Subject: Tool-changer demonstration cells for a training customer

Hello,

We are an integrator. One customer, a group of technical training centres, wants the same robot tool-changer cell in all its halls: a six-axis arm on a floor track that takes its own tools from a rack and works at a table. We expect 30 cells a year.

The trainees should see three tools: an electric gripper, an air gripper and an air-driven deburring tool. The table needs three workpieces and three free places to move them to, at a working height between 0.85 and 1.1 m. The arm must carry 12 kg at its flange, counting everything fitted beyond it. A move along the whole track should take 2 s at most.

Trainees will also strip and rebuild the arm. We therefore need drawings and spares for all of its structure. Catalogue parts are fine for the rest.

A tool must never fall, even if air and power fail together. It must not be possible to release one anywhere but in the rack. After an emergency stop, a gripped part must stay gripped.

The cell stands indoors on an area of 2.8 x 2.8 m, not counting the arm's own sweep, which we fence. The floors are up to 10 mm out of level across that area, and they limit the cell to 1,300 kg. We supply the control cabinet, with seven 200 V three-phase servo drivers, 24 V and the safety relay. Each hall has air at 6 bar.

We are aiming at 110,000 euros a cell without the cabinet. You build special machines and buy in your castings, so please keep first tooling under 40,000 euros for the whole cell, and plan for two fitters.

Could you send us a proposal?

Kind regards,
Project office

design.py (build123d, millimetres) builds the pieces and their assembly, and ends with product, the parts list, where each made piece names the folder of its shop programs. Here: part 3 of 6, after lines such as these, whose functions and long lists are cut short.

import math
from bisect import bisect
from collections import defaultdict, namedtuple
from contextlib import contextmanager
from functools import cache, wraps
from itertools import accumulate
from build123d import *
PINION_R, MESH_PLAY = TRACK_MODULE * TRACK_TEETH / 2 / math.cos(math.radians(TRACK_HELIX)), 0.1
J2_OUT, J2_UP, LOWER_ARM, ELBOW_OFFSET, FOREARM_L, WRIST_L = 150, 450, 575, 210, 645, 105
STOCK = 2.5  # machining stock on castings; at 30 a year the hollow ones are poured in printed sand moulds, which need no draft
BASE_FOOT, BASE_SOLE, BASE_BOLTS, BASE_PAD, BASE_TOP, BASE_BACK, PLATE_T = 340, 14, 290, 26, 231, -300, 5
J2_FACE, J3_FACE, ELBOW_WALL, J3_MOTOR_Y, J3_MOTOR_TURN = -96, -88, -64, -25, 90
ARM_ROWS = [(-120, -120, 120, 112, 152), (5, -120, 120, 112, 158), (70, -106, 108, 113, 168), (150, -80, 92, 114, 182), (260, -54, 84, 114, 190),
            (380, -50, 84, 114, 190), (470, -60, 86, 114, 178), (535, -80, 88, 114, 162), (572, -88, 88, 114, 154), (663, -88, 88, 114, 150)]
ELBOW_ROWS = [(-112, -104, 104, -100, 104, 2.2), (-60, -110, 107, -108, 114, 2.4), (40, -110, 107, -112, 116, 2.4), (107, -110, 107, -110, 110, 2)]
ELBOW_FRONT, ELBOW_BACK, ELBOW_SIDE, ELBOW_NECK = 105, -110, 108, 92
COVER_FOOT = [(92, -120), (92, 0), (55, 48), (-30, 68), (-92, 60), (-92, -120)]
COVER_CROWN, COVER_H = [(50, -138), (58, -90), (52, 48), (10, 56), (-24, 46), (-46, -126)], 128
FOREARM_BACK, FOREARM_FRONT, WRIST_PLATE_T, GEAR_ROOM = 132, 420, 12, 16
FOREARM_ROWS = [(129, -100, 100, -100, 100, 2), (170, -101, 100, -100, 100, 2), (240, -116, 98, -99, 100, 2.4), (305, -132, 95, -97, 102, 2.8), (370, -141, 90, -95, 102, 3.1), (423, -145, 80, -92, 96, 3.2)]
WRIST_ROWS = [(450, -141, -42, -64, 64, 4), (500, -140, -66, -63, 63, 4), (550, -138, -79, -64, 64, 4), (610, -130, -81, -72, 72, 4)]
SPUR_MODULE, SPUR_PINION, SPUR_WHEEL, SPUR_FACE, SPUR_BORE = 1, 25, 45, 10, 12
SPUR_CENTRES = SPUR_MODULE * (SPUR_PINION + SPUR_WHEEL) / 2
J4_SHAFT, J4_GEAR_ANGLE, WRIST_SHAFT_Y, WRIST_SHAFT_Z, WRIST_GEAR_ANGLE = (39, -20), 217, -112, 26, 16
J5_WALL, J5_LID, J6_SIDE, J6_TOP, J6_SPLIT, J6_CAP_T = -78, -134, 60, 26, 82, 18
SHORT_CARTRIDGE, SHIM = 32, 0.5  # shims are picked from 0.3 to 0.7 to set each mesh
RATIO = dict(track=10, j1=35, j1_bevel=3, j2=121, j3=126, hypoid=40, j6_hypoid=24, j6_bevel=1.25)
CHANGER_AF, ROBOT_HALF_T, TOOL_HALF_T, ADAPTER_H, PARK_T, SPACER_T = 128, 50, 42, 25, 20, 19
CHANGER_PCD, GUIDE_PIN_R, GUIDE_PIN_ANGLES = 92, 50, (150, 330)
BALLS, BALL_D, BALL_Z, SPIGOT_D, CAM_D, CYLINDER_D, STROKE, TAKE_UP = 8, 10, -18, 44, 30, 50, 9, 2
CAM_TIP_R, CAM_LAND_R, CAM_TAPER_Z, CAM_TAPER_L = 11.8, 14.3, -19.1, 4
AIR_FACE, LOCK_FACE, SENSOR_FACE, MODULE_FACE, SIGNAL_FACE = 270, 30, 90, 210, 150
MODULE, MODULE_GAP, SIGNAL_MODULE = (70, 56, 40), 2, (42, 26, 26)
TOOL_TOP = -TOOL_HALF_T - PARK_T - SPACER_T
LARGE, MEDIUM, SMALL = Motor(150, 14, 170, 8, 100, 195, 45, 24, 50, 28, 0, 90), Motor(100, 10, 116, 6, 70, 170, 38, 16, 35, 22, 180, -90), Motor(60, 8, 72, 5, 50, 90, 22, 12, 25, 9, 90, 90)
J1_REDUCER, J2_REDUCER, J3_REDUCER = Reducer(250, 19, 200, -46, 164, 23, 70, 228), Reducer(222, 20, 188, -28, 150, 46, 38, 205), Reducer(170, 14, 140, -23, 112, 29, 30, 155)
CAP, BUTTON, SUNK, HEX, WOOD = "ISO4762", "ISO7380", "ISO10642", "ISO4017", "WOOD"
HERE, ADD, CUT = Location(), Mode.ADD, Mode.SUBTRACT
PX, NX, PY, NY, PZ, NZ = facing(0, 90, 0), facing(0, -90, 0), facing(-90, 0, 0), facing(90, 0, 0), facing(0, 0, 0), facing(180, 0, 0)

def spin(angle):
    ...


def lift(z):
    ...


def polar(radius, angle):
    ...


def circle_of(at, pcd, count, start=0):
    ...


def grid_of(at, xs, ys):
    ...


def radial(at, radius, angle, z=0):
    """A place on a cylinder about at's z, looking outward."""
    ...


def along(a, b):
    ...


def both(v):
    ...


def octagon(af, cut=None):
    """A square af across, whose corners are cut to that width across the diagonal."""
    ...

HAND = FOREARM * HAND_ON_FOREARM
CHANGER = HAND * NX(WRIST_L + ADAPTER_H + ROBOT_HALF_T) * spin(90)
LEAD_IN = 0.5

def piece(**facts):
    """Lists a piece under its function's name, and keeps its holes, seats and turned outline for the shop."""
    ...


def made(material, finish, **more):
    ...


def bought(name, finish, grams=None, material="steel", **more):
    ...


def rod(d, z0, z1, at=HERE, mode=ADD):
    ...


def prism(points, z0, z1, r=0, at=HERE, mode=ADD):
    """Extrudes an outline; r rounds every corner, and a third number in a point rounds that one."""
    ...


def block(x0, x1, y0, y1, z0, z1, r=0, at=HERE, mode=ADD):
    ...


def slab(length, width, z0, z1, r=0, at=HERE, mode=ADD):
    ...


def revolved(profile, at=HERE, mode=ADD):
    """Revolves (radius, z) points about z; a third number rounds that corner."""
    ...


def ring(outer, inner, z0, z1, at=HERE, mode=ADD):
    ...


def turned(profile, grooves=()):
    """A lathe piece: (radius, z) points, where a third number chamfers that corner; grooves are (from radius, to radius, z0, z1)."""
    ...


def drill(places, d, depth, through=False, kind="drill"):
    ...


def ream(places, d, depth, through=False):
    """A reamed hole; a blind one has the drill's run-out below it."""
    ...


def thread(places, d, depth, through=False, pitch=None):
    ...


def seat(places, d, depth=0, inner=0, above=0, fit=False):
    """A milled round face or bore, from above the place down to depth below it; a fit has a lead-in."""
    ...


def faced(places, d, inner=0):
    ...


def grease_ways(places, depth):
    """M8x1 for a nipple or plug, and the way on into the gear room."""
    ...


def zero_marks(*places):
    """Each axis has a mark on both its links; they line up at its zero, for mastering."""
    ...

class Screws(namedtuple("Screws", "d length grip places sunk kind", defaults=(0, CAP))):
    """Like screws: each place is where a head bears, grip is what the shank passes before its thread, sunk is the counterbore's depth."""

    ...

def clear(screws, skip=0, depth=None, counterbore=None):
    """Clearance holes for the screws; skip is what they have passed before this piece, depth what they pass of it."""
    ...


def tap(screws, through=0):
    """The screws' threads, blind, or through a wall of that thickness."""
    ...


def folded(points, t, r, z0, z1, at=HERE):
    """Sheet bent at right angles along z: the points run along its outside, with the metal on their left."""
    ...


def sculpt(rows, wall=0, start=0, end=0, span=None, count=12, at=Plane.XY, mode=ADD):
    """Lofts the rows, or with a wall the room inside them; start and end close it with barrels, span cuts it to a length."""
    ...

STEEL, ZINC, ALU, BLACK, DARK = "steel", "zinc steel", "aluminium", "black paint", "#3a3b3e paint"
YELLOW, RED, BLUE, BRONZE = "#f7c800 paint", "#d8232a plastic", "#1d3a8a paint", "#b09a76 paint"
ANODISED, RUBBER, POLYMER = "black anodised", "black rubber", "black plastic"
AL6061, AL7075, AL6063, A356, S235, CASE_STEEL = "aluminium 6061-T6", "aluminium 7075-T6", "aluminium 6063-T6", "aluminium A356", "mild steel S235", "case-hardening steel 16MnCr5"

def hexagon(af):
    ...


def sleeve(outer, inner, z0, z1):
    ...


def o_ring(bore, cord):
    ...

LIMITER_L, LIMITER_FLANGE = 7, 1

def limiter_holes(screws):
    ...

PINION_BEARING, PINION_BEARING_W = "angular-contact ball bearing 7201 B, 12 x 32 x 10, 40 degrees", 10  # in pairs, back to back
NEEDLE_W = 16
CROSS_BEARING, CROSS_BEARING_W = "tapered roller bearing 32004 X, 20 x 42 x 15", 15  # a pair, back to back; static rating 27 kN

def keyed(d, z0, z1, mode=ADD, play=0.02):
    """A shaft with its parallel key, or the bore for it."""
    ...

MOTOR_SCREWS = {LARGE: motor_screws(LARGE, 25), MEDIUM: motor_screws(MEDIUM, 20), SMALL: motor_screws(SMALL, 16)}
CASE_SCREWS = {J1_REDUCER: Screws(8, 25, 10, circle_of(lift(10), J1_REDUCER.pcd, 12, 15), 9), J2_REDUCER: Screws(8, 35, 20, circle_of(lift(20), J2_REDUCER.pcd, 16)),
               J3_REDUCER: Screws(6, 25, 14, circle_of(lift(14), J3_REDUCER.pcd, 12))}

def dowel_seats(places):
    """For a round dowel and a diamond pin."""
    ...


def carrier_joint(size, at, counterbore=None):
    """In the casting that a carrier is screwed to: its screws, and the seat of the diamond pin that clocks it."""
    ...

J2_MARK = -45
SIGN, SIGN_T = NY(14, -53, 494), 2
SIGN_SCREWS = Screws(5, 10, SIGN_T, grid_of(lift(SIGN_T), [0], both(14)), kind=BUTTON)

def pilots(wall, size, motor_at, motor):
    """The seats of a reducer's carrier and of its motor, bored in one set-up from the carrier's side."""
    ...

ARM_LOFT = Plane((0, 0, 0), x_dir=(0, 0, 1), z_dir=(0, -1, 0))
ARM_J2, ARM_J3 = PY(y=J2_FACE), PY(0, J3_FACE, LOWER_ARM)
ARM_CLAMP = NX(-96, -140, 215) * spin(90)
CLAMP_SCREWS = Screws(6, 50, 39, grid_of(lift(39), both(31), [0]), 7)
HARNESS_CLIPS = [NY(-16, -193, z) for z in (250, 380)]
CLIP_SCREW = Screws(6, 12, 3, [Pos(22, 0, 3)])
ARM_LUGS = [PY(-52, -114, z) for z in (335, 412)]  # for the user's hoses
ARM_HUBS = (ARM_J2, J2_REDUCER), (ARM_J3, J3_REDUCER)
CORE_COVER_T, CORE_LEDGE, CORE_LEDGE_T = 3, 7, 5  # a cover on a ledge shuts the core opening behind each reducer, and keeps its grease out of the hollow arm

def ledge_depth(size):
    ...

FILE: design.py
@cache
def lower_arm_casting():
    rows = [(*row[:5], (2.6, 5), 132) for row in ARM_ROWS]
    with BuildPart() as part:
        sculpt(rows, start=120, end=88, count=34, at=ARM_LOFT)
        rod(226, -128, J2_FACE + STOCK, PY())
        rod(170, -128, J3_FACE + STOCK, PY(z=LOWER_ARM))
        block(-20, 40, -125, -98, 462, 500, 8)  # pad for an optional limit stop
        slab(84, 30, -22, STOCK, 8, ARM_CLAMP)
        slab(22, 18, -16, 0, 8, [at * Pos(2, 0) for at in ARM_LUGS])
        slab(22, 22, -14, STOCK, 6, [at * Pos(22, 0) for at in HARNESS_CLIPS])
        with BuildPart(mode=Mode.PRIVATE) as room:
            sculpt(rows, 7, start=120, end=88, count=34, at=ARM_LOFT)
            rod(230, -121, -90, PY(), CUT)
            rod(J2_REDUCER.body + 12, -ledge_depth(J2_REDUCER) - CORE_LEDGE_T, 0, ARM_J2, CUT)
            slab(88, 34, -24, 0, 8, ARM_CLAMP, CUT)
            slab(24, 20, -17, 0, 8, [at * Pos(2, 0) for at in ARM_LUGS], CUT)
            slab(24, 24, -17, 0, 6, [at * Pos(22, 0) for at in HARNESS_CLIPS], CUT)
        add(room.part, mode=CUT)
        for at, size in ARM_HUBS:
            rod(size.body - 2 * STOCK, STOCK - ledge_depth(size), 8, at, CUT)
            rod(size.body - 2 * CORE_LEDGE, -ledge_depth(size) - CORE_LEDGE_T - 3, 0, at, CUT)
    return part.part


@made(A356, YELLOW)
def make_lower_arm():
    with BuildPart() as part:
        add(lower_arm_casting())
        for at, size in ARM_HUBS:
            faced(at, size.flange + 8, size.body - 12)
            seat(at, size.body, ledge_depth(size), inner=size.body - 30, fit=True)
            tap(CASE_SCREWS[size].on(at))
        faced(ARM_CLAMP, 92)
        tap(CLAMP_SCREWS.on(ARM_CLAMP))
        faced([at * Pos(22, 0) for at in HARNESS_CLIPS], 32)
        tap(CLIP_SCREW.on(*HARNESS_CLIPS))
        thread(ARM_LUGS, 6, 9)
        zero_marks(radial(ARM_J2, 113, J2_MARK, -6), radial(ARM_J3, 85, 180, -6))
    return part.part


def core_cover(size):
    """Bonded to its ledge; the grease presses it on, and the reducer's back keeps it captive."""
    with BuildPart() as part:
        rod(size.body - 1, 0, CORE_COVER_T)
    return part.part


@made("aluminium 5052-H32", ALU)
def make_j2_core_cover():
    return core_cover(J2_REDUCER)


@made("aluminium 5052-H32", ALU)
def make_j3_core_cover():
    return core_cover(J3_REDUCER)


@bought("cable clip 18 with fixing ear", ZINC, 25)
def make_harness_clip():
    with BuildPart() as part:
        block(0, 30, -9, 9, 0, 3)
        rod(27, -9, 9, PY(z=13.5))
        rod(18.4, -9, 9, PY(z=13.5), CUT)
        clear(CLIP_SCREW)
    return part.part


@bought("conduit holder for 46 mm conduit", POLYMER, 190, "PA6-GF30")
def make_conduit_holder():
    with BuildPart() as part:
        slab(84, 100, 0, 46, 6)
        rod(57, -50, 50, PY(z=29))
        rod(48, -50, 50, PY(z=29), CUT)
        clear(CLAMP_SCREWS)
    return part.part


@made("aluminium 5052-H32", "white paint")
def make_sign():  # on the turret, where axis 2 passes it all through its range
    with BuildPart() as part:
        block(-92, -24, -4, 226, 0, SIGN_T, 3, spin(13))
        block(-80, 12, -24, 24, 0, SIGN_T, 3)
        clear(SIGN_SCREWS)
    return part.part


# ---------------------------------------------------------------- elbow, around axis 4
J3_AXIS = lift(-ELBOW_OFFSET)
J3_SEAT, J3_MOTOR = J3_AXIS * PY(y=J3_FACE), J3_AXIS * NY(y=J3_MOTOR_Y) * spin(J3_MOTOR_TURN)
J4_SEAT, ELBOW_LID, ELBOW_PAD = PX(ELBOW_FRONT), NX(ELBOW_BACK), NY(y=ELBOW_SIDE)
J4_WIDTH, J4_BORE = 25, 110
J4_OUTER_SCREWS = Screws(6, 30, 18, circle_of(lift(18), 196, 8, 22.5), J4_WIDTH - 18)
J4_INNER_SCREWS = Screws(6, 50, 39, circle_of(NZ(z=-12), 136, 8, 22.5))
LID_SCREWS = Screws(5, 16, 6, circle_of(lift(6), 176, 6))
J4_DRIVE = NY(J4_SHAFT[0], ELBOW_SIDE, J4_SHAFT[1])  # the gear room's mouth, z along the pinion shaft
J4_MOTOR = J4_DRIVE * Pos(*polar(SPUR_CENTRES, J4_GEAR_ANGLE), -WRIST_PLATE_T)
J4_PLATE_SCREWS = Screws(5, 20, WRIST_PLATE_T, [PY(x, ELBOW_SIDE + WRIST_PLATE_T, z) for x, z in ((68, -68), (72, 0), (2, 6))])
J4_DOWELS, J3_LEAD_WAY = [PY(x, ELBOW_SIDE, z) for x, z in ((70, -50), (-14, 3))], PY(-65, 38, -135)
CARTRIDGE_SCREWS = Screws(3, 10, 3 + SHIM, circle_of(NZ(), 43, 4, 45), kind=BUTTON)
COVER_SCREWS = Screws(5, 16, LIMITER_L, [PY(x, ELBOW_SIDE + LIMITER_L, z) for x, z in ((44, 36), (-72, 44), (60, -102), (-72, -100))], 130)
ELBOW_FACE = PX(ELBOW_NECK, 0, -148)
ELBOW_FACE_SCREWS = Screws(5, 12, PLATE_T, grid_of(lift(PLATE_T), [0], (-46, 30)))
VALVE_SCREWS = Screws(4, 12, PLATE_T, grid_of(lift(PLATE_T), (-12, 16), [78]))
J4_PILOT, J4_ROOM_D, J4_ROOM_BACK, J4_SEAL_W = 176, 150, 6, 12  # the hypoid pair's grease room is a tube cast into the elbow
J3_GREASE = [radial(J3_SEAT, ELBOW_NECK - 1, angle, 39) for angle in (75, 135)]  # between the carrier's screws
J4_GREASE = [radial(PX(), 116, angle, 96) for angle in (225, -45)]

ELBOW_THREADS = [(PX(92, 98, -94), 8, 12), (Pos(11, 55.6, 110) * Rot(-54, 0, 0), 6, 6)]  # for the user's equipment
HARNESS_INLET, GAUGE = ELBOW_FACE * Pos(-14, -8), PY(0, 100, -18)


def gear_room(drive, angle):
    """Room for a spur pair, and the seat of its pinion cartridge."""
    mouth = drive * NZ()
    seat(mouth, SPUR_WHEEL + 6, GEAR_ROOM + 3 + SHIM)
    seat(drive * Pos(*polar(SPUR_CENTRES, angle)) * NZ(), SPUR_PINION + 7, GEAR_ROOM)
    seat(mouth * lift(-GEAR_ROOM - 3 - SHIM), 36, 37.5, fit=True)
    tap(CARTRIDGE_SCREWS.on(drive * spin(angle) * lift(GEAR_ROOM)))


@cache
def elbow_casting():
    barrel = J3_AXIS * PY()
    with BuildPart() as part:
        sculpt(ELBOW_ROWS)
        rod(196, ELBOW_BACK - STOCK, -100, PX())
        rod(16, -10, 0, J4_GREASE)
        with BuildSketch(Plane.XY.offset(70)):
            with Locations((-8, 0)):
                RectangleRounded(204, 170, 30)
        with BuildSketch(Plane.XY.offset(142)):
            with Locations((-12, 4)):
                RectangleRounded(164, 56, 16)
        loft()  # crest
        prism(COVER_FOOT, -ELBOW_SIDE - STOCK, -40, 10, NY())
        rod(2 * ELBOW_NECK - 2, ELBOW_WALL - STOCK, 48, barrel)
        block(-ELBOW_NECK + 2, ELBOW_NECK - 2, ELBOW_WALL + 1, 46, -ELBOW_OFFSET, -70, 8)
        rod(22, -20, STOCK, ELBOW_FACE_SCREWS.on(ELBOW_FACE).mouths())
        with BuildPart(mode=Mode.PRIVATE) as lip:
            rod(2 * ELBOW_NECK - 2, 40, 84, barrel)
            prism([(40, -ELBOW_OFFSET - 30), (84, -ELBOW_OFFSET - 84), (84, -ELBOW_OFFSET - 100), (40, -ELBOW_OFFSET - 100)], -100, 100, at=Plane.YZ.location, mode=Mode.INTERSECT)
        add(lip.part)
        rod(160, J3_MOTOR_Y - 1, 90, barrel, CUT)
        rod(138, J3_MOTOR_Y - 2, J3_MOTOR_Y + STOCK, barrel)
        rod(MEDIUM.pilot - 2 * STOCK, -70, 0, barrel, CUT)
        with BuildPart(mode=Mode.PRIVATE) as room:
            sculpt(ELBOW_ROWS, 8, span=(-94, 84))
            block(-82, 82, -54, 38, -170, -60, 8)
            rod(176, -70, 60, barrel, CUT)
            prism([(-84, -30), (70, -30), (62, 34), (-84, 34)], 60, 126, 12)
            block(-100, 100, ELBOW_SIDE - 10, 130, -130, 130, mode=CUT)
            prism([(-26, -80), (90, -80), (90, 18), (-26, 18)], -130, -ELBOW_SIDE + GEAR_ROOM + 6, 12, NY(), CUT)
            rod(54, GEAR_ROOM, GEAR_ROOM + 22, J4_DRIVE, CUT)
            rod(20, -20, 0, COVER_SCREWS.mouths(), CUT)
            rod(22, -20, 0, ELBOW_FACE_SCREWS.on(ELBOW_FACE).mouths(), CUT)
        add(room.part, mode=CUT)
        rod(156, ELBOW_BACK - 5, -80, PX(), CUT)
        bore = J4_ROOM_D / 2
        revolved([(bore - STOCK, J4_ROOM_BACK + 1), (bore + 1, J4_ROOM_BACK - 2), (bore + 6, J4_ROOM_BACK - 2), (bore + 6, 64), (92, 78), (92, 86), (bore - STOCK, 86)], PX())
        rod(166 - 2 * STOCK, 85.5, ELBOW_FRONT + 5, PX(), CUT)
        rod(J4_ROOM_D - 2 * STOCK, J4_ROOM_BACK, 86, PX(), CUT)
        rod(24, -5, 30, ELBOW_PAD * Pos(-56, -30), CUT)  # ways for the leads of motors 4 and 3, and the harness
        rod(24, -18, 22, J3_LEAD_WAY, CUT)
        rod(26, -30, 10, HARNESS_INLET, CUT)
    return part.part


@made(A356, YELLOW)
def make_elbow():
    with BuildPart() as part:
        add(elbow_casting())
        faced(J3_AXIS * NY(y=ELBOW_WALL), 186, 58)
        pilots(J3_AXIS * NY(y=ELBOW_WALL), J3_REDUCER, J3_MOTOR, MEDIUM)
        faced(J3_MOTOR * NZ(), 142, 58)
        faced(J4_SEAT, 240, 154)
        seat(J4_SEAT, J4_PILOT, 4.5, inner=150, fit=True)
        seat(J4_SEAT * lift(-4.5), 168, 17.5, inner=136)
        seat(J4_SEAT * lift(-22), J4_ROOM_D, ELBOW_FRONT - 22 - J4_ROOM_BACK + 2, inner=126, fit=True)
        faced(ELBOW_LID, 260, 150)
        faced(ELBOW_PAD * Pos(0, -28) * NZ(), 280)
        faced(ELBOW_FACE_SCREWS.on(ELBOW_FACE).mouths(), 26)
        gear_room(J4_DRIVE, J4_GEAR_ANGLE)
        carrier_joint(J3_REDUCER, J3_SEAT)
        grease_ways(J3_GREASE, ELBOW_NECK - MEDIUM.pilot / 2)
        grease_ways(J4_GREASE, 33)
        zero_marks(radial(J3_SEAT, ELBOW_NECK - 1, 180, 30), PY(100, 107, 8))
        for at, d, depth in ELBOW_THREADS:
            thread([at], d, depth)
        tap(MOTOR_SCREWS[MEDIUM].on(J3_MOTOR))
        tap(J4_OUTER_SCREWS.on(J4_SEAT))
        tap(LID_SCREWS.on(ELBOW_LID))
        tap(J4_PLATE_SCREWS)
        dowel_seats(J4_DOWELS)
        tap(COVER_SCREWS)
        tap(ELBOW_FACE_SCREWS.on(ELBOW_FACE))
    return part.part


@bought("split cable bush 24, NBR", RUBBER, 3, "rubber NBR")
def make_cable_bush():
    return sleeve(25.6, 15, 0, 8)


@made(AL6061, ANODISED)
def make_elbow_lid():
    with BuildPart() as part:
        turned([(26, 0), (96, 0), (96, 6, 1), (40, 6), (34, 24), (26, 24, 2)])
        clear(LID_SCREWS)
    return part.part


def cover_body(inset):
    """The faceted cover: its foot, a shoulder, and the crown."""
    def outline(points, y):
        return Wire.make_polygon([(x, y, z) for x, z in points]).offset_2d(-inset, Kind.INTERSECTION) if inset else Wire.make_polygon([(x, y, z) for x, z in points])
    levels = [(COVER_FOOT, ELBOW_SIDE - inset), (COVER_FOOT, ELBOW_SIDE + 22), (COVER_CROWN, ELBOW_SIDE + COVER_H - inset)]
    return Solid.make_loft([outline(*level) for level in levels], ruled=True)


@made("PA12", "#262628 paint")
def make_elbow_cover():
    with BuildPart() as part:
        add(cover_body(0))
        crease = [Vector(x, y, z) for (x, z), y in ((COVER_FOOT[1], ELBOW_SIDE + 22), (COVER_CROWN[1], ELBOW_SIDE + COVER_H))]
        rod(5, 6, (crease[1] - crease[0]).length - 6, along(*crease))  # bead along the front crease
        with BuildPart(mode=Mode.PRIVATE) as room:
            add(cover_body(3))
            rod(17, -12, COVER_H, COVER_SCREWS.places, CUT)
        add(room.part, mode=CUT)
        limiter_holes(COVER_SCREWS)
    return part.part


def motor_mount(at):
    """Pilot, way for the pinion, and threads for a small motor."""
    seat(at * NZ(), SMALL.pilot, 4, fit=True)
    seat(at * NZ(z=4), 30, WRIST_PLATE_T - 4)
    tap(MOTOR_SCREWS[SMALL].on(at), WRIST_PLATE_T)


@made(AL6061, ALU)
def make_j4_motor_plate():
    with BuildPart() as part:
        prism([(-24, -76), (78, -76), (78, 8), (-24, 14)], -WRIST_PLATE_T, 0, 7, ELBOW_PAD)
        motor_mount(J4_MOTOR)
        clear(J4_PLATE_SCREWS)
        ream([at * lift(WRIST_PLATE_T) for at in J4_DOWELS], 4, WRIST_PLATE_T, True)
    return part.part


@made(S235, BLACK)
def make_valve_plate():
    with BuildPart() as part:
        block(-32, 28, -62, 100, 0, PLATE_T, 5)
        thread([ELBOW_FACE.inverse() * HARNESS_INLET * lift(PLATE_T)], 25, PLATE_T, True, 1.5)
        clear(ELBOW_FACE_SCREWS)
        clear(VALVE_SCREWS)
    return part.part


@bought("cable gland M25x1.5 for 18 mm cable", POLYMER, 25, "PA6", threads=[dict(male=True, d=25, pitch=1.5, **{"from": [0, 0, 0], "to": [0, 0, -8]})])
def make_cable_gland():
    with BuildPart() as part:
        revolved([(0, -8), (12.5, -8), (12.5, 8), (14, 8), (14, 24, 3), (0, 24)])
        prism(hexagon(29), 0, 6)
        rod(18.2, -8, 24, mode=CUT)
    return part.part


@bought("valve block 24 V 3 x 2 W: one 5/2 valve with spring return, two 3/2 valves normally shut, regulator and silencers", "#303134 paint", 420, "aluminium")
def make_valve_block():
    with BuildPart() as part:
        block(-24, 28, 54, 100, -34, 0, 2)
        tap(VALVE_SCREWS)
        thread([GAUGE], 10, 9, pitch=1)
    return part.part


PORT_THREAD = [dict(male=True, d=10, pitch=1, **{"from": [0, 0, 0], "to": [0, 0, -7]})]


@bought("pressure gauge 40 mm, 10 bar, M10x1", "white plastic", 60, "ABS", threads=PORT_THREAD)
def make_gauge():
    with BuildPart() as part:
        revolved([(0, -7), (5, -7), (5, 0), (7, 0), (7, 6), (22, 6), (22, 22, 3), (0, 22)])
    return part.part


J4_BEARING = "crossed-roller bearing 110 x 216 x 25, sealed, with mounting holes and pilot"


@bought(J4_BEARING, "blackened steel", 1900)
def make_j4_bearing_outer():
    with BuildPart() as part:
        turned([(82, -4), (J4_PILOT / 2 - 0.02, -4, 0.5), (J4_PILOT / 2 - 0.02, 0), (108, 0), (108, J4_WIDTH, 2), (82, J4_WIDTH), (82, 17), (86, 12.5), (82, 8)])
        clear(J4_OUTER_SCREWS)
    return part.part


@bought(J4_BEARING, STEEL, 1700)
def make_j4_bearing_inner():
    with BuildPart() as part:
        turned([(J4_BORE / 2, -2), (81.9, -2), (81.9, 8), (85.9, 12.5), (81.9, 17), (81.9, J4_WIDTH + 2), (J4_BORE / 2, J4_WIDTH + 2)])
        clear(J4_INNER_SCREWS, 10)
    return part.part


# Hypoid sets: a pinion on its shaft, in a cartridge with two bearings
J4_SET, J5_SET, J6_SET = "hypoid reducer set 40:1, axis 4", "hypoid reducer set 40:1, axis 5", "hypoid reducer set 24:1, axis 6"
BEVEL_SET = "spiral bevel gearbox set 1.25:1, axis 6"


WHEEL_SCREW = Screws(4, 10, 2.5, [NZ(z=0.5)], kind=SUNK)


NEEDLE_AT = 126  # from the gear room's mouth; the long shafts of axes 5 and 6 run in a third bearing behind their heads


def hypoid_pinion(head_from, head_to):
    """From the gear room's mouth: keyway for the spur wheel, two journals, collar and head."""
    end = GEAR_ROOM + SHORT_CARTRIDGE
    long_neck = [(9, end + 3, 1), (11, end + 6), (11, NEEDLE_AT - 6), (9, NEEDLE_AT - 2, 2), (9, head_from), (8.5, head_to)]
    with BuildPart() as part:
        revolved([(0, 3), (6.003, 3), (6.003, end), (9, end), *(long_neck if head_from > NEEDLE_AT else [(9, head_from), (10, head_from), (9, head_to)]), (0, head_to)])
        block(3.5, 7, -2, 2, 3, 3 + SPUR_FACE, mode=CUT)  # keyway
        tap(WHEEL_SCREW)
    return part.part


@made("steel C45", STEEL)
def make_wheel_washer():  # holds the wheel and the bearings against the pinion's thrust
    with BuildPart() as part:
        turned([(2.25, 3), (2.25, 2.73), (4.48, 0.5), (9, 0.5, 0.3), (9, 3)])
    return part.part


@bought("parallel key DIN 6885 B 4 x 4 x 10", STEEL)
def make_pinion_key():
    with BuildPart() as part:
        block(3.5, 7.5, -2, 2, 3, 3 + SPUR_FACE)
    return part.part


CROSS_KEY, CROSS_END = (-46, -24), -49.5


@bought("parallel key DIN 6885 B 6 x 6 x 22", STEEL)
def make_cross_key():
    with BuildPart() as part:
        block(6.5, 12.5, -3, 3, *CROSS_KEY)
    return part.part


@bought(J4_SET, STEEL, 90)
def make_j4_pinion():
    return hypoid_pinion(52, 70)


@bought(J5_SET, STEEL, 340)
def make_j5_pinion():
    return hypoid_pinion(150, 166)


@bought(J6_SET, STEEL, 390)
def make_j6_pinion():
    return hypoid_pinion(170, 191)


J4_TEETH_X, SLEEVE_FIT = J4_SHAFT[0] + 10.5, (37.5, 16)  # the sleeve's seat in the ring gear: radius, depth


@bought(J4_SET, STEEL, 1500)
def make_j4_ring_gear():
    teeth, (r, depth), back = J4_TEETH_X - ELBOW_FRONT, SLEEVE_FIT, -2 - SHIM
    with BuildPart() as part:
        revolved([(r + 0.5, teeth), (58, teeth), (58, teeth + 12), (46, teeth + 18), (46, -12), (78, -12), (78, back), (J4_BORE / 2 + 0.02, back), (J4_BORE / 2 + 0.02, 6), (38, 6),
                  (38, teeth + depth + 6), (34, teeth + depth + 2), (34, teeth + depth), (r, teeth + depth), (r, teeth + 0.5)])
        clear(J4_INNER_SCREWS, depth=10 - SHIM)
    return part.part


@made(AL6061, "grey anodised")
def make_j4_seal_sleeve():  # turns with the ring gear, and keeps the grease off the leads; hard anodised
    (r, depth), back = SLEEVE_FIT, J4_ROOM_BACK - 1
    with BuildPart() as part:
        turned([(34, back, 1.5), (60, back, 1.5), (60, back + J4_SEAL_W + 2, 0.5), (r + 0.04, back + J4_SEAL_W + 2), (r + 0.04, J4_TEETH_X + depth, 0.8), (34, J4_TEETH_X + depth)])
    return part.part


@bought("lip seal 120 x 150 x 12 NBR", RUBBER, 110, "rubber NBR")
def make_j4_seal():
    return sleeve(J4_ROOM_D + 0.2, 119.4, 0, J4_SEAL_W)


@made("steel C45", STEEL)
def make_short_cartridge():
    seat_r, length, width = 15.995, SHORT_CARTRIDGE, PINION_BEARING_W  # 32 N7
    with BuildPart() as part:
        turned([(seat_r, 0, 0.3), (25, 0, 0.3), (25, 3), (17.99, 3), (17.99, length, 0.5), (seat_r, length, 0.3), (seat_r, length - width), (13.5, length - width), (13.5, width), (seat_r, width)])
        clear(CARTRIDGE_SCREWS, depth=3)
    return part.part


def shim(outer, inner, screws=None, under=0):
    """Sets a gear's mounting distance; under is what its screws pass before it."""
    with BuildPart() as part:
        ring(outer, inner, 0, SHIM)
        if screws:
            clear(screws.on(lift(-screws.places[0].position.Z - under)), under, SHIM)
    return part.part


@made("stainless steel 304", "stainless steel")
def make_cartridge_shim():
    return shim(50, 36.4, CARTRIDGE_SCREWS, 3)


@made("stainless steel 304", "stainless steel")
def make_j4_gear_shim():
    return shim(156, J4_BORE + 0.6, J4_INNER_SCREWS, 10 - SHIM)


SPUR_BACKLASH, SPUR_SEAT, SPUR_KEYWAY = 0.08, SPUR_BORE + 0.025, (4, 7.8)  # both gears slide onto their keys; the pinion is set in retaining compound


def spur_bore(d):
    return [(d / 2 + LEAD_IN, 0), (d / 2, LEAD_IN), (d / 2, SPUR_FACE - LEAD_IN), (d / 2 + LEAD_IN, SPUR_FACE)]


def spur_gear(teeth):
    """Involute teeth, 20 degrees, one of them on +x."""
    pitch = SPUR_MODULE * teeth / 2
    base, tip, root = pitch * math.cos(math.radians(20)), pitch + SPUR_MODULE, pitch - 1.25 * SPUR_MODULE
    involute = lambda r: math.tan(a := math.acos(min(base / r, 1))) - a
    half = lambda r: math.degrees((math.pi * SPUR_MODULE - SPUR_BACKLASH) / (4 * pitch) + involute(pitch) - involute(r))
    with BuildPart() as part:
        with BuildSketch():
            with BuildLine():
                for k in range(teeth):
                    at = lambda r, side, k=k: polar(r, k * 360 / teeth + side * half(r))
                    for side in (-1, 1):
                        ThreePointArc(at(root, side), at(pitch, side), at(tip, side))
                    Line(at(tip, -1), at(tip, 1))
                    Line(at(root, 1), at(root, -1, k + 1))
            make_face()
        extrude(amount=SPUR_FACE)
        revolved([(0, 0), *spur_bore(SPUR_SEAT), (0, SPUR_FACE)], mode=CUT)
        block(0, SPUR_KEYWAY[1], *both(SPUR_KEYWAY[0] / 2), 0, SPUR_FACE, mode=CUT)
    return part.part


@made(CASE_STEEL, STEEL)
def make_spur_pinion():
    return spur_gear(SPUR_PINION)


@made(CASE_STEEL, STEEL)
def make_spur_wheel():
    return spur_gear(SPUR_WHEEL)


@made("steel C45", STEEL)
def make_gear_spacer():  # between spur wheel and bearing, fitted to set the preload
    with BuildPart() as part:
        turned([(6.05, 0), (8.5, 0), (8.5, 3), (6.05, 3)])
    return part.part


# ---------------------------------------------------------------- forearm and wrist
WRIST_ROOT = FOREARM_FRONT + WRIST_PLATE_T
WRIST_DRIVES = [PX(WRIST_ROOT, WRIST_SHAFT_Y, s * WRIST_SHAFT_Z) * spin(90) for s in (1, -1)]  # axis 5 above, axis 6 below; x points left, y up
WRIST_GEAR_ANGLES = [WRIST_GEAR_ANGLE, -WRIST_GEAR_ANGLE]
WRIST_MOTORS = [at * Pos(*polar(SPUR_CENTRES, a), -WRIST_PLATE_T) * spin(90) for at, a in zip(WRIST_DRIVES, WRIST_GEAR_ANGLES)]
WRIST_FLANGE = [(-143, -58, 24), (-84, -89, 20), (-10, -76, 14), (-10, 76, 14), (-84, 89, 20), (-143, 58, 24)]
WRIST_FLANGE_T = 22
WRIST_SCREWS = Screws(8, 50, WRIST_PLATE_T + WRIST_FLANGE_T - 2, [PX(WRIST_ROOT + WRIST_FLANGE_T - 2, y, s * z) for y, z in ((-66, 77), (-22, 62)) for s in (-1, 1)])
WRIST_PLATE_SCREWS = Screws(5, 16, 6, [NX(FOREARM_FRONT + 6, -26, z) for z in both(30)], 6)
WRIST_DOWELS = [PX(FOREARM_FRONT, -20, z) for z in both(45)]
J5_SEAT, J5_COVER = PY(FOREARM_L, J5_WALL), NY(FOREARM_L, J5_LID)
J5_OUTER_SCREWS = Screws(5, 20, 10.5, circle_of(lift(10.5), 138, 8, 22.5), 5.5)
J5_COVER_SCREWS = Screws(4, 12, 4, circle_of(lift(4), 155, 4, 45), 8)
J5_PILOT, WRIST_GREASE = 120, [radial(J5_SEAT, 98, angle, -23) for angle in (-125, 125)]
HOSE_MOUTH = Pos(0, 52, 76) * Rot(-45, 0, 0)


@cache
def forearm_casting():
    with BuildPart() as part:
        sculpt(FOREARM_ROWS, span=(FOREARM_BACK - STOCK, FOREARM_FRONT + STOCK))
        rod(J4_BORE + 2 * STOCK, FOREARM_BACK - 5, FOREARM_BACK, PX())
        block(134, 160, 92, 106, -10, 18, 4)  # zero mark
        sculpt(FOREARM_ROWS, 6, span=(FOREARM_BACK + 19, FOREARM_FRONT - 19), mode=CUT)
        rod(90, FOREARM_BACK - 10, 160, PX(), CUT)
        block(-112, -33, -69, 69, 390, 430, 10, Plane.YZ.location, CUT)
        with BuildPart(mode=Mode.PRIVATE) as mouth:
            prism([(345, -56, 52), (440, -56), (440, 56), (345, 56, 52)], -60, 60, at=HOSE_MOUTH)
            prism([(-56, -48, 30), (56, -48, 50), (56, 60), (-56, 60)], 330, 440, at=HOSE_MOUTH * Plane.YZ.location, mode=Mode.INTERSECT)
        add(mouth.part, mode=CUT)
    return part.part


@made(A356, YELLOW)
def make_forearm():
    with BuildPart() as part:
        add(forearm_casting())
        seat(NX(FOREARM_BACK), 216, inner=J4_BORE - 0.04, above=11.5)
        faced(PX(FOREARM_FRONT, -32), 270)
        tap(J4_INNER_SCREWS.on(J4_SEAT))
        tap(WRIST_SCREWS, 19)
        dowel_seats(WRIST_DOWELS)
        thread([PX(FOREARM_FRONT, 6, -30)], 6, 10)  # for the user's equipment
        zero_marks(PY(140, 106, 8))
    return part.part


@bought("split cable clamp for a 90 mm bore, NBR, with PTFE-lined guide for 46 mm conduit", RUBBER, 105, "rubber NBR")
def make_lead_clamp():  # holds the wrist's leads where their twist ends; the conduit slides through it
    with BuildPart() as part:
        rod(93.5, 2, 18)
        rod(CONDUIT_D + 3, 0, 20, mode=CUT)
        block(-18, 14, -30.5, -12, 0, 20, 4, mode=CUT)
    return part.part


@made(AL6061, ANODISED)
def make_wrist_motor_plate():
    with BuildPart() as part:
        prism(WRIST_FLANGE, FOREARM_FRONT, WRIST_ROOT, at=Plane.YZ.location)
        for at in WRIST_MOTORS:
            motor_mount(at)
        clear(WRIST_SCREWS, WRIST_SCREWS.grip - WRIST_PLATE_T)
        clear(WRIST_PLATE_SCREWS)
        ream([at * NZ() for at in WRIST_DOWELS], 4, WRIST_PLATE_T, True)
    return part.part


@cache
def wrist_housing_casting():
    disc = PY(FOREARM_L)
    with BuildPart() as part:
        sculpt(WRIST_ROWS, count=8)
        prism(WRIST_FLANGE, WRIST_ROOT - STOCK, WRIST_ROOT + WRIST_FLANGE_T, at=Plane.YZ.location)
        revolved([(0, J5_LID - STOCK), (85, J5_LID - STOCK), (98, -112, 14), (98, -90, 6), (82, J5_WALL + STOCK), (0, J5_WALL + STOCK)], disc)
        rod(16, -12, 0, WRIST_GREASE)
        revolved([(0, -140), (71, -140), (71, -89), (56, -89), (56, -70), (0, -70)], disc, CUT)
        web = WRIST_ROOT + NEEDLE_AT, WRIST_ROOT + NEEDLE_AT + NEEDLE_W
        for x0, x1 in ((WRIST_ROOT + 52, web[0]), (web[1], 600)):
            block(-131, -93, -48, 48, x0, x1, 16, Plane.YZ.location, CUT)
        block(-131, -93, -8, 8, *web, 5, Plane.YZ.location, CUT)  # the grease passes between the needle bearings
    return part.part


@made(A356, "#1c1c1e paint")
def make_wrist_housing():
    with BuildPart() as part:
        add(wrist_housing_casting())
        faced(NX(WRIST_ROOT, -76), 220)
        faced(J5_SEAT, 170, 104)
        seat(J5_SEAT, J5_PILOT, 12, inner=96, fit=True)
        seat(J5_COVER, 172, inner=134, above=8)
        for at, angle in zip(WRIST_DRIVES, WRIST_GEAR_ANGLES):
            gear_room(at, angle)
            ream([at * NZ(z=NEEDLE_AT)], 23.95, NEEDLE_W, True)  # undersize, as a drawn cup needs in light alloy
        grease_ways(WRIST_GREASE, 27.5)
        zero_marks(radial(J5_SEAT, 98, -90, -23))
        faced(WRIST_SCREWS.places, 20)
        clear(WRIST_SCREWS, depth=WRIST_SCREWS.grip - WRIST_PLATE_T)
        tap(WRIST_PLATE_SCREWS)
        dowel_seats([at * NZ(z=WRIST_PLATE_T) for at in WRIST_DOWELS])
        tap(J5_OUTER_SCREWS.on(J5_SEAT), 13)
        tap(J5_COVER_SCREWS.on(J5_COVER))
    return part.part


@made(AL6061, ANODISED)
def make_wrist_cover():
    with BuildPart() as part:
        turned([(0, 3), (68, 3), (68, 0), (84, 0), (84, 6), (72, 10), (30, 13), (0, 13)])
        seat(J5_COVER_SCREWS.places, 9, above=J5_COVER_SCREWS.sunk)
        clear(J5_COVER_SCREWS._replace(sunk=0))
    return part.part


J5_BEARING = "crossed-roller bearing 76 x 156 x 16, sealed, with mounting holes and pilot"
J5_HUB = PY(y=J5_WALL)  # on the axis 6 housing
J5_INNER_SCREWS = Screws(5, 40, 31.5, circle_of(NZ(z=-13.5), 94, 6, 30), 5.5)


@bought(J5_BEARING, "blackened steel", 900)
def make_j5_bearing_outer():
    with BuildPart() as part:
        turned([(57, -4), (J5_PILOT / 2 - 0.02, -4, 0.5), (J5_PILOT / 2 - 0.02, 0), (78, 0), (78, 16, 1.5), (57, 16), (57, 11), (60, 8), (57, 5)])
        clear(J5_OUTER_SCREWS)
    return part.part


@bought(J5_BEARING, STEEL, 650)
def make_j5_bearing_inner():
    with BuildPart() as part:
        turned([(38, -2), (56.9, -2), (56.9, 5), (59.9, 8), (56.9, 11), (56.9, 18), (38, 18)])
        clear(J5_INNER_SCREWS, 11.5)
    return part.part


CROSS_BEARINGS = (-19, 20 - CROSS_BEARING_W)
CROSS_SHOULDERS = CROSS_BEARINGS[0] + CROSS_BEARING_W, CROSS_BEARINGS[1]
CROSS_SHIMS = CROSS_BEARINGS[0] - SHIM, CROSS_BEARINGS[1] + CROSS_BEARING_W
CROSS_SCREW = Screws(6, 16, 4.5, [NZ(z=CROSS_END - 4.5)], kind=SUNK)  # clamps wheel, shims, bearings and spacer against the bevel's shoulder


@bought(J5_SET, STEEL, 1000)
def make_j5_ring_gear():
    r, (rear, front), back = 20.995, CROSS_SHOULDERS, -2 - SHIM
    with BuildPart() as part:
        revolved([(r, -19), (54, -19), (54, -24.5), (68, -24.5), (68, -13), (55, -13), (55, back), (38, back), (38, 18), (37.98, 18), (37.98, 20), (r, 20), (r, front), (18.5, front), (18.5, rear), (r, rear)])
        clear(J5_INNER_SCREWS, depth=11.5 - SHIM)
    return part.part


@made("stainless steel 304", "stainless steel")
def make_j5_gear_shim():
    return shim(110, 76.5, J5_INNER_SCREWS, 11.5 - SHIM)


@bought("shim ring DIN 988 20 x 28 x 0.5", STEEL)
def make_cross_shim():
    return sleeve(28, 20.1, 0, SHIM)


@made("steel C45", STEEL)
def make_cross_spacer():  # between the inner rings, fitted to set the preload
    with BuildPart() as part:
        turned([(10.05, CROSS_SHOULDERS[0]), (13, CROSS_SHOULDERS[0]), (13, CROSS_SHOULDERS[1]), (10.05, CROSS_SHOULDERS[1])])
    return part.part


@made("steel C45", STEEL)
def make_cross_washer():
    back = CROSS_SCREW.places[0].position.Z
    with BuildPart() as part:
        turned([(3.3, back + 4), (3.3, back + 3.42), (6.72, back), (14, back, 0.3), (14, back + 4)])
    return part.part


@bought(J6_SET, STEEL, 520)
def make_j6_ring_gear():  # slides onto its key
    nose, back = CROSS_SHIMS[0], CROSS_END - 4.5
    with BuildPart() as part:
        revolved([(0, nose), (14, nose), (14, nose - 2), (17, nose - 3), (17, -48), (34, -48), (34, -43.5), (50, -43.5), (50, back), (14.5, back), (14.5, back + 4), (0, back + 4)])
        keyed(20, back, nose, CUT)
    return part.part


# Module 2, 36 and 45 teeth; both pitch cones have their apex where axes 5 and 6 cross, and the tips are turned flat at the toe
BEVEL_TOE, BEVEL_HEEL = 32, 36  # the driver's pitch radii
CROWN_TOE, CROWN_HEEL = (r * RATIO["j6_bevel"] for r in (BEVEL_TOE, BEVEL_HEEL))


@bought(BEVEL_SET, STEEL, 560)
def make_bevel_driver():
    shoulder, apex = CROSS_SHIMS[1] + SHIM, -J5_WALL - MESH_PLAY
    with BuildPart() as part:
        revolved([(0, CROSS_END), (9.5, CROSS_END), (9.995, CROSS_END + 0.5), (9.995, CROSS_SHOULDERS[1] - 1), (10.006, CROSS_SHOULDERS[1]), (10.006, shoulder), (14, shoulder), (14, 22),
                  (BEVEL_HEEL, 22), (BEVEL_HEEL, apex - CROWN_HEEL), (BEVEL_TOE, apex - CROWN_TOE), (0, apex - CROWN_TOE)])
        block(6.5, 11, -3, 3, *CROSS_KEY, mode=CUT)  # keyway
        tap(CROSS_SCREW)
    return part.part


J6_AXIS = PX()
J6_OUTLINE = octagon(2 * J6_SIDE, 146)
J6_CAP_SCREWS = Screws(5, 20, 11, [PX(J6_SPLIT + 11, s * y, t * z) for y, z in ((52, 30), (30, 52)) for s in (-1, 1) for t in (-1, 1)], J6_CAP_T - 11)
J6_DOWELS, J6_GREASE = [PX(J6_SPLIT, v, v) for v in both(45)], [radial(J6_AXIS, 73, angle, 49) for angle in (135, 45)]
HOSE_BRACKET, BRACKET_T, BRACKET_W = [(-68, 36), (-16, 36), (-16, J6_SIDE), (74, J6_SIDE)], 4, 40
BRACKET_SCREWS = Screws(5, 10, BRACKET_T, [PY(x, J6_SIDE + BRACKET_T) for x in (44, 64)])
HOSE_CLAMP_SCREWS = Screws(5, 12, BRACKET_T, [PY(x, 36 + BRACKET_T) for x in (-42, -60)])


@cache
def j6_housing_casting():
    with BuildPart() as part:
        prism(J6_OUTLINE, J6_TOP, J6_SPLIT + STOCK, 4, J6_AXIS)
        revolved([(0, -J6_SIDE - STOCK), (57, -J6_SIDE - STOCK), (57, -44), (47, -35, 3), (0, -35)], PY())
        prism([(0, -55), (60, -42), (60, 42), (0, 55)], 36, J6_SIDE - 1, at=NY())
        revolved([(0, J6_TOP - 60), (28, J6_TOP - 60), (28, 35.5), (44, 35.5), (44, 90), (0, 90)], J6_AXIS, CUT)
        rod(71, -70, -41.5, PY(), CUT)
    return part.part


@made(A356, "#2c2c2f paint")
def make_j6_housing():
    with BuildPart() as part:
        add(j6_housing_casting())
        faced(PY(y=-J6_SIDE) * NZ(), 118, 64)
        seat(PY(y=-J6_SIDE) * NZ(), 76, 21, fit=True)
        faced(PX(J6_SPLIT), 164, 80)
        seat(PX(J6_SPLIT), 94, J6_SPLIT - 33)
        seat(PX(33), 93, 2, inner=71)  # room for the crown's teeth
        seat(PX(33), 68, 4, fit=True)
        seat(PX(29), 61, 29 - J6_TOP + 1)
        tap(J5_INNER_SCREWS.on(J5_HUB))
        tap(J6_CAP_SCREWS)
        dowel_seats(J6_DOWELS)
        grease_ways(J6_GREASE, 26.5)
        zero_marks(PZ(0, -52, 57))
        tap(BRACKET_SCREWS)
    return part.part


J6_CAP_GAP, J6_FLANGE_GAP = 0.3, 0.6  # the cap stands off its housing, and the flange off the crown, so that their screws clamp the bearing's rings


@made(AL7075, "#4a4b4e paint")
def make_j6_cap():
    with BuildPart() as part:
        prism(J6_OUTLINE, J6_SPLIT + J6_CAP_GAP, J6_SPLIT + J6_CAP_T, 4, J6_AXIS)
        seat(NX(J6_SPLIT + J6_CAP_GAP), 100, 13 - J6_CAP_GAP, fit=True)
        seat(NX(J6_SPLIT + 13), 90, J6_CAP_T - 13)
        clear(J6_CAP_SCREWS)
        ream([at * NZ(z=J6_CAP_GAP) for at in J6_DOWELS], 4, 6)
        zero_marks(NZ(J6_SPLIT + 12, 0, -J6_SIDE))
    return part.part


J6_BEARING = "crossed-roller bearing 70 x 100 x 13"


@bought(J6_BEARING, STEEL, 190)
def make_j6_bearing_outer():
    with BuildPart() as part:
        revolved([(42.5, 0), (50, 0), (50, 13), (42.5, 13), (42.5, 9), (45, 6.5), (42.5, 4)])
    return part.part


@bought(J6_BEARING, STEEL, 160)
def make_j6_bearing_inner():
    with BuildPart() as part:
        revolved([(35, 0), (42.4, 0), (42.4, 4), (44.9, 6.5), (42.4, 9), (42.4, 13), (35, 13)])
    return part.part


@bought("lip seal 80 x 90 x 4 NBR", RUBBER, 10, "rubber NBR")
def make_j6_seal():
    return sleeve(90.2, 79.4, 0, 4)


@bought("lip seal 60 x 68 x 4 NBR", RUBBER, 7, "rubber NBR")
def make_j6_rear_seal():
    return sleeve(68.2, 59.4, 0, 4)


FLANGE_D = 80  # hollow-wrist flange: pilot 80 h7, bore 50, six M5 on 60, and a 4 mm dowel
ADAPTER_TOP = ROBOT_HALF_T + ADAPTER_H
FLANGE_SCREWS = Screws(5, 20, 13, circle_of(NZ(z=ADAPTER_TOP - 13), 60, 6), ADAPTER_H - 13)
FLANGE_DOWEL = Pos(*polar(36, 75), ADAPTER_TOP)
CHANGER_ON_FLANGE = (HAND * J6_AXIS).inverse() * CHANGER
CROWN_SCREWS = Screws(4, 20, 14, circle_of(CHANGER_ON_FLANGE * NZ(z=ADAPTER_TOP + 5), 61, 6, 30), 5)  # clamp the bearing's inner ring between flange and crown
J6_JOURNAL_R = 34.99


@bought(BEVEL_SET, STEEL, 1000)
def make_bevel_crown():
    with BuildPart() as part:
        revolved([(25, J6_TOP + 1), (29, J6_TOP + 1), (30, J6_TOP + 2), (30, 35), (37, 35), (37, BEVEL_TOE), (CROWN_TOE, BEVEL_TOE), (CROWN_HEEL, BEVEL_HEEL), (CROWN_HEEL, 50),
                  (31, 54), (31, 70), (39, 74), (39, J6_SPLIT - SHIM), (J6_JOURNAL_R, J6_SPLIT - SHIM), (J6_JOURNAL_R, J6_SPLIT + 4), (25, J6_SPLIT + 4)])
        tap(CROWN_SCREWS)
    return part.part


@made("stainless steel 304", "stainless steel")
def make_crown_shim():
    return shim(80, 70.4)


@made("alloy steel 42CrMo4", "blackened steel")
def make_flange():
    back = J6_SPLIT + 4 + J6_FLANGE_GAP
    with BuildPart() as part:
        turned([(25, back, 0.5), (J6_JOURNAL_R, back, 0.5), (J6_JOURNAL_R, J6_SPLIT + 13), (FLANGE_D / 2 - 0.01, J6_SPLIT + 13, 0.3), (FLANGE_D / 2 - 0.01, WRIST_L, 0.5), (25, WRIST_L, 1)])
        clear(CROWN_SCREWS)
        tap(FLANGE_SCREWS.on(CHANGER_ON_FLANGE))
        ream([CHANGER_ON_FLANGE * FLANGE_DOWEL * NZ()], 4, 5)
    return part.part


@made("stainless steel 304", "stainless steel")
def make_hose_bracket():
    with BuildPart() as part:
        folded(HOSE_BRACKET, BRACKET_T, BRACKET_T, *both(BRACKET_W / 2))
        clear(BRACKET_SCREWS)
        clear(HOSE_CLAMP_SCREWS)
    return part.part


@bought("conduit end clamp for 46 mm conduit", "#2c2c2f paint", 160, "aluminium")
def make_hose_clamp():
    with BuildPart() as part:
        revolved([(24, -74), (33.5, -74), (33.5, -34), (28, -34), (28, -30), (32, -30, 1), (32, -20, 4), (24, -20)], J6_AXIS)
        block(-72, -36, 26, 36, -14, 14)
        block(-72, -36, -20, -8, -52, -28, 2)
        block(-72, -36, -4, 8, -52, -30, 2)
        tap(HOSE_CLAMP_SCREWS, 12)
    return part.part


CONDUIT_D, PROTECTOR = 46, along((456, 29, 110), (490, 22, 129))


# ---------------------------------------------------------------- tool changer
def face(angle, z=0):
    """On a side of a changer half: x outward, z up."""
    return spin(angle) * Pos(CHANGER_AF / 2, 0, z)


def changer_body(z0, z1):
    a = CHANGER_AF / 2
    corner = [(a, 28, 1), (*polar(63, 30), 7), (a / 2 + 28 * math.sin(math.pi / 3), a * math.sin(math.pi / 3) - 14, 1)]
    prism([((p := Vector(x, y).rotate(Axis.Z, 30 + 60 * k)).X, p.Y, r) for k in range(6) for x, y, r in corner], z0, z1)


HALF_SCREWS = Screws(8, 50, 37, circle_of(NZ(z=ROBOT_HALF_T - 37), CHANGER_PCD, 6), ROBOT_HALF_T - 37)
TOOL_SCREWS = Screws(8, 80, -TOOL_TOP - 12, circle_of(lift(-12), CHANGER_PCD, 6), 12)
SPIGOT_FLANGE = 8

SPIGOT_SCREWS = Screws(4, 12, 3.5, circle_of(NZ(z=SPIGOT_FLANGE - 3.5), 62, 8), SPIGOT_FLANGE - 3.5)
GUIDE_PINS = [Pos(*polar(GUIDE_PIN_R, a)) for a in GUIDE_PIN_ANGLES]
HALF_DOWEL = Pos(*polar(46, SENSOR_FACE), ROBOT_HALF_T)
STACK_DOWELS, STACK_DOWEL_IN = circle_of(HERE, CHANGER_PCD, 2, SENSOR_FACE), 10  # line up tool half, parking plate, spacer and tool
RELIEF_ANGLES = (30, 150, 210, 330)  # between screws and dowels the stack is milled out for weight
AIR_PORTS = [face(AIR_FACE) * Pos(0, y) for y in both(11)]
AIR_SEALS = [at * Pos(-10, 0) for at in AIR_PORTS]
PISTON_Z, PISTON_T, SPRING_SEAT, SPRING_ROOF, MAGNET_T = 17, 9, 23, 45, 2.5
LOCK_PORTS = [face(LOCK_FACE, z) * PX() for z in (PISTON_Z - 1.5, 39)]
SENSORS = [face(SENSOR_FACE, SPRING_SEAT + MAGNET_T / 2 + z) * PX(0, y) for y, z in zip(both(7), (0, STROKE))]  # beside the magnet, locked and unlocked
MODULE_MID, SIGNAL_MID = MODULE_GAP + MODULE[2] / 2, MODULE_GAP + SIGNAL_MODULE[2] / 2
MODULE_SCREWS = Screws(5, 55, 45, [PX(45, y, MODULE_MID) for y in both(21)], MODULE[0] - 45)
SIGNAL_SCREWS = Screws(4, 16, 8, [PX(8, y, SIGNAL_MID) for y in both(21)])
UPRIGHT_MODULE, HUNG_MODULE = HERE, Rot(180, 0, 0)


def side_faces(way, free):
    """Threads for the modules, and for later ones on the free sides."""
    tap(MODULE_SCREWS.on(face(MODULE_FACE) * way))
    tap(SIGNAL_SCREWS.on(face(SIGNAL_FACE) * way))
    thread([face(angle) * way * PX(0, y, z) for angle in free for y in both(19) for z in (8, 34)], 4, 8)


def air_ways(way):
    """Two passages from the side to the mating face."""
    thread([at * way * PX(z=20) for at in AIR_PORTS], 10, 12, pitch=1)
    drill([at * way * NZ() for at in AIR_SEALS], 5, 21)


WINDOW, WINDOW_FLOOR = [(12, -8), (70, -8), (70, 8), (12, 8)], ROBOT_HALF_T + 6
WINDOWS = [spin(a) for a in (AIR_FACE, LOCK_FACE, MODULE_FACE, SIGNAL_FACE)]


@made(AL7075, ANODISED)
def make_changer_adapter():
    with BuildPart() as part:
        turned([(60, ROBOT_HALF_T, 0.5), (60, ADAPTER_TOP + 3, 1.5), (FLANGE_D / 2 + 0.01, ADAPTER_TOP + 3, 0.5), (FLANGE_D / 2 + 0.01, ADAPTER_TOP), (23, ADAPTER_TOP, 1), (23, ROBOT_HALF_T, 0.5)])
        prism(WINDOW, WINDOW_FLOOR, ADAPTER_TOP + 3, at=WINDOWS, mode=CUT)  # for tubes and leads
        clear(FLANGE_SCREWS)
        tap(HALF_SCREWS)
        ream([FLANGE_DOWEL], 4, 6)
        ream([HALF_DOWEL * NZ()], 4, 6)
        seat(NZ(*polar(43, 330), ROBOT_HALF_T), 26, ADAPTER_H - 4)
    return part.part


@made(AL7075, ANODISED)
def make_robot_half():
    with BuildPart() as part:
        changer_body(0, ROBOT_HALF_T)
        seat(NZ(), 72.4, SPIGOT_FLANGE)
        seat(NZ(z=SPIGOT_FLANGE), CYLINDER_D, PISTON_Z + PISTON_T + STROKE - SPIGOT_FLANGE, fit=True)
        seat(NZ(z=PISTON_Z + PISTON_T + STROKE), 26, SPRING_ROOF - PISTON_Z - PISTON_T - STROKE)
        clear(HALF_SCREWS)
        tap(SPIGOT_SCREWS)
        ream([at * NZ() for at in GUIDE_PINS], 10, 17)
        ream([HALF_DOWEL], 4, 5)
        side_faces(UPRIGHT_MODULE, [330])
        for angle, floor in ((150, 22), (210, 21), (270, 28), (330, 22)):  # pockets for weight
            seat(Pos(*polar(44, angle), ROBOT_HALF_T), 30, ROBOT_HALF_T - floor)
        drill([at * NZ() for at in AIR_SEALS], 10, 3, kind="counterbore")
        air_ways(UPRIGHT_MODULE)
        thread(LOCK_PORTS, 10, 10, pitch=1)
        for at, radius in zip(LOCK_PORTS, (CYLINDER_D / 2, 13)):
            drill([at * lift(-12)], 3.5, CHANGER_AF / 2 - 12 - radius + 0.5, True)
        drill(SENSORS, 6.6, 35)
        thread(SENSORS, 8, 10, pitch=1)
    return part.part


BALL_WAYS = [spin(22.5 + k * 360 / BALLS) * PX(0, 0, BALL_Z) for k in range(BALLS)]
BALL_LIP, SPIGOT_R, SPIGOT_BORE_R, SPIGOT_PILOT_R, SPIGOT_END = 21.5, SPIGOT_D / 2 - 0.015, CAM_D / 2 + 0.025, CYLINDER_D / 2 - 0.02, -37
SPIGOT_TOP, CAM_SLOPE = PISTON_Z - TAKE_UP, math.atan2(CAM_D / 2 - CAM_LAND_R, CAM_TAPER_L)
BALL_R = CAM_LAND_R + (BALL_D / 2 + (BALL_Z - CAM_TAPER_Z) * math.sin(CAM_SLOPE)) / math.cos(CAM_SLOPE)  # locked, halfway up the taper
BALL_TRAVEL = BALL_R - BALL_D / 2 - CAM_TIP_R


@made(CASE_STEEL, STEEL)
def make_spigot():
    r, bore = SPIGOT_R, SPIGOT_BORE_R
    with BuildPart() as part:
        turned([(0, SPIGOT_END), (r, SPIGOT_END, 3), (r, 0), (36, 0, 0.3), (36, SPIGOT_FLANGE, 0.3), (SPIGOT_PILOT_R, SPIGOT_FLANGE), (SPIGOT_PILOT_R, 13.5, 0.5), (19, 13.5), (19, SPIGOT_TOP), (bore, SPIGOT_TOP, 0.5), (bore, SPIGOT_END + 4), (0, SPIGOT_END + 4)],
               [(CYLINDER_D / 2, CYLINDER_D / 2 - 1.6, 9.4, 12.1), (bore - 0.1, bore + 1.6, 9.4, 12.1)])
        clear(SPIGOT_SCREWS)
        drill([at * lift(SPIGOT_D / 2) for at in BALL_WAYS], 9.6, 8, True)
        drill([at * lift(BALL_LIP) for at in BALL_WAYS], BALL_D + 0.1, 7.5, kind="undercut")  # the lip keeps the ball in
    return part.part


@piece(bought="BALL 10")
def make_ball():
    with BuildPart() as part:
        Sphere(BALL_D / 2)
    return part.part


PISTON_SCREW = Screws(6, 12, SPRING_SEAT + 1 - PISTON_Z - 2, [lift(SPRING_SEAT + 1)])
# A 40 degree ramp spreads the balls. The 10 degree taper takes up 0.35 either way and clamps with 2,800 N at 6 bar; the land between them holds the tool without air.
CAM_TRACK = [(CAM_TIP_R, CAM_TAPER_Z - 5), (CAM_LAND_R, CAM_TAPER_Z - 2), (CAM_LAND_R, CAM_TAPER_Z), (CAM_D / 2, CAM_TAPER_Z + CAM_TAPER_L)]
CAM_END, CAM_HOLLOW, DRILL_POINT = -30, 1, 0.182  # a drill's point, in diameters
CAM_SHOULDER = PISTON_Z - 0.3  # stands off the piston, which is screwed onto the cam's end


@made(CASE_STEEL, STEEL)
def make_cam():
    with BuildPart() as part:
        turned([(0, CAM_HOLLOW + 18 * DRILL_POINT), (9, CAM_HOLLOW), (9, CAM_END), (CAM_TIP_R, CAM_END, 1), *CAM_TRACK, (CAM_D / 2, CAM_SHOULDER, 0.5), (7.98, CAM_SHOULDER), (7.98, PISTON_Z + 2, 0.3), (0, PISTON_Z + 2)])
        tap(PISTON_SCREW)
    return part.part


@made(AL7075, ALU)
def make_piston():
    r = CYLINDER_D / 2 - 0.04
    with BuildPart() as part:
        turned([(3.3, PISTON_Z + 2), (8.02, PISTON_Z + 2), (8.02, PISTON_Z, 0.3), (r, PISTON_Z, 0.4), (r, PISTON_Z + PISTON_T, 0.4), (21.05, PISTON_Z + PISTON_T), (21.05, SPRING_SEAT), (3.3, SPRING_SEAT)],
               [(r + 0.1, CYLINDER_D / 2 - 1.6, PISTON_Z + 3.15, PISTON_Z + 5.85)])
    return part.part


@bought("ring magnet NdFeB 42 x 30 x 2.5", "nickel", 13)
def make_piston_magnet():
    with BuildPart() as part:
        turned([(15, 0), (21, 0, 0.4), (21, MAGNET_T), (15, MAGNET_T)])
    return part.part


@bought("bonded seal M6, 6.7 x 11 x 1, steel with NBR lip", ZINC)
def make_bonded_seal():  # shuts the way past the piston's screw
    return sleeve(11, 6.7, 0, 1)


@piece(bought="ORING 46.5x2")
def make_cylinder_o_ring():
    return o_ring(46.5, 2)


@piece(bought="ORING 29.6x2")
def make_rod_o_ring():
    return o_ring(29.6, 2)


SPRING = dict(wire=1.5, outer=24, active_coils=3, free_length=36, fitted_length=SPRING_ROOF - SPRING_SEAT)


@made("spring steel", "blackened steel")
def make_lock_spring():  # keeps the cam down without air
    return sleeve(SPRING["outer"], SPRING["outer"] - 2 * SPRING["wire"], 0, SPRING["fitted_length"])


GUIDE_PIN_RADII, GUIDE_PIN_ENDS = (4.985, 5.015), (-40, 16)


@made(CASE_STEEL, STEEL)
def make_guide_pin():
    (nose, pressed), (tip, end) = GUIDE_PIN_RADII, GUIDE_PIN_ENDS
    with BuildPart() as part:
        turned([(0, tip), (3, tip), (nose, tip + 10), (nose, 0), (pressed, 0), (pressed, end, 0.8), (0, end)])
    return part.part


@bought("rubber port seal 10 x 5 x 3.5 NBR", RUBBER, 1, "rubber NBR")
def make_port_seal():
    return sleeve(10.2, 5, -0.5, 3)


@bought("magnetic piston sensor M8x1, 24 V PNP, with plug", "stainless steel", 12, threads=[dict(male=True, d=8, pitch=1, **{"from": [0, 0, 0], "to": [0, 0, -8]})])
def make_piston_sensor():
    with BuildPart() as part:
        revolved([(0, -34), (3.2, -34), (3.2, -8), (4, -8), (4, 0), (5, 0), (5, 4), (4.5, 4), (4.5, 16), (0, 16)])
    return part.part


RING_TOP, RING_H, RING_RADII = -4, 22, (SPIGOT_D / 2 + 0.03, 30.03)
BUSH_RADII, BUSH_ENDS = (5.015, 7.018), (-16, -0.2)
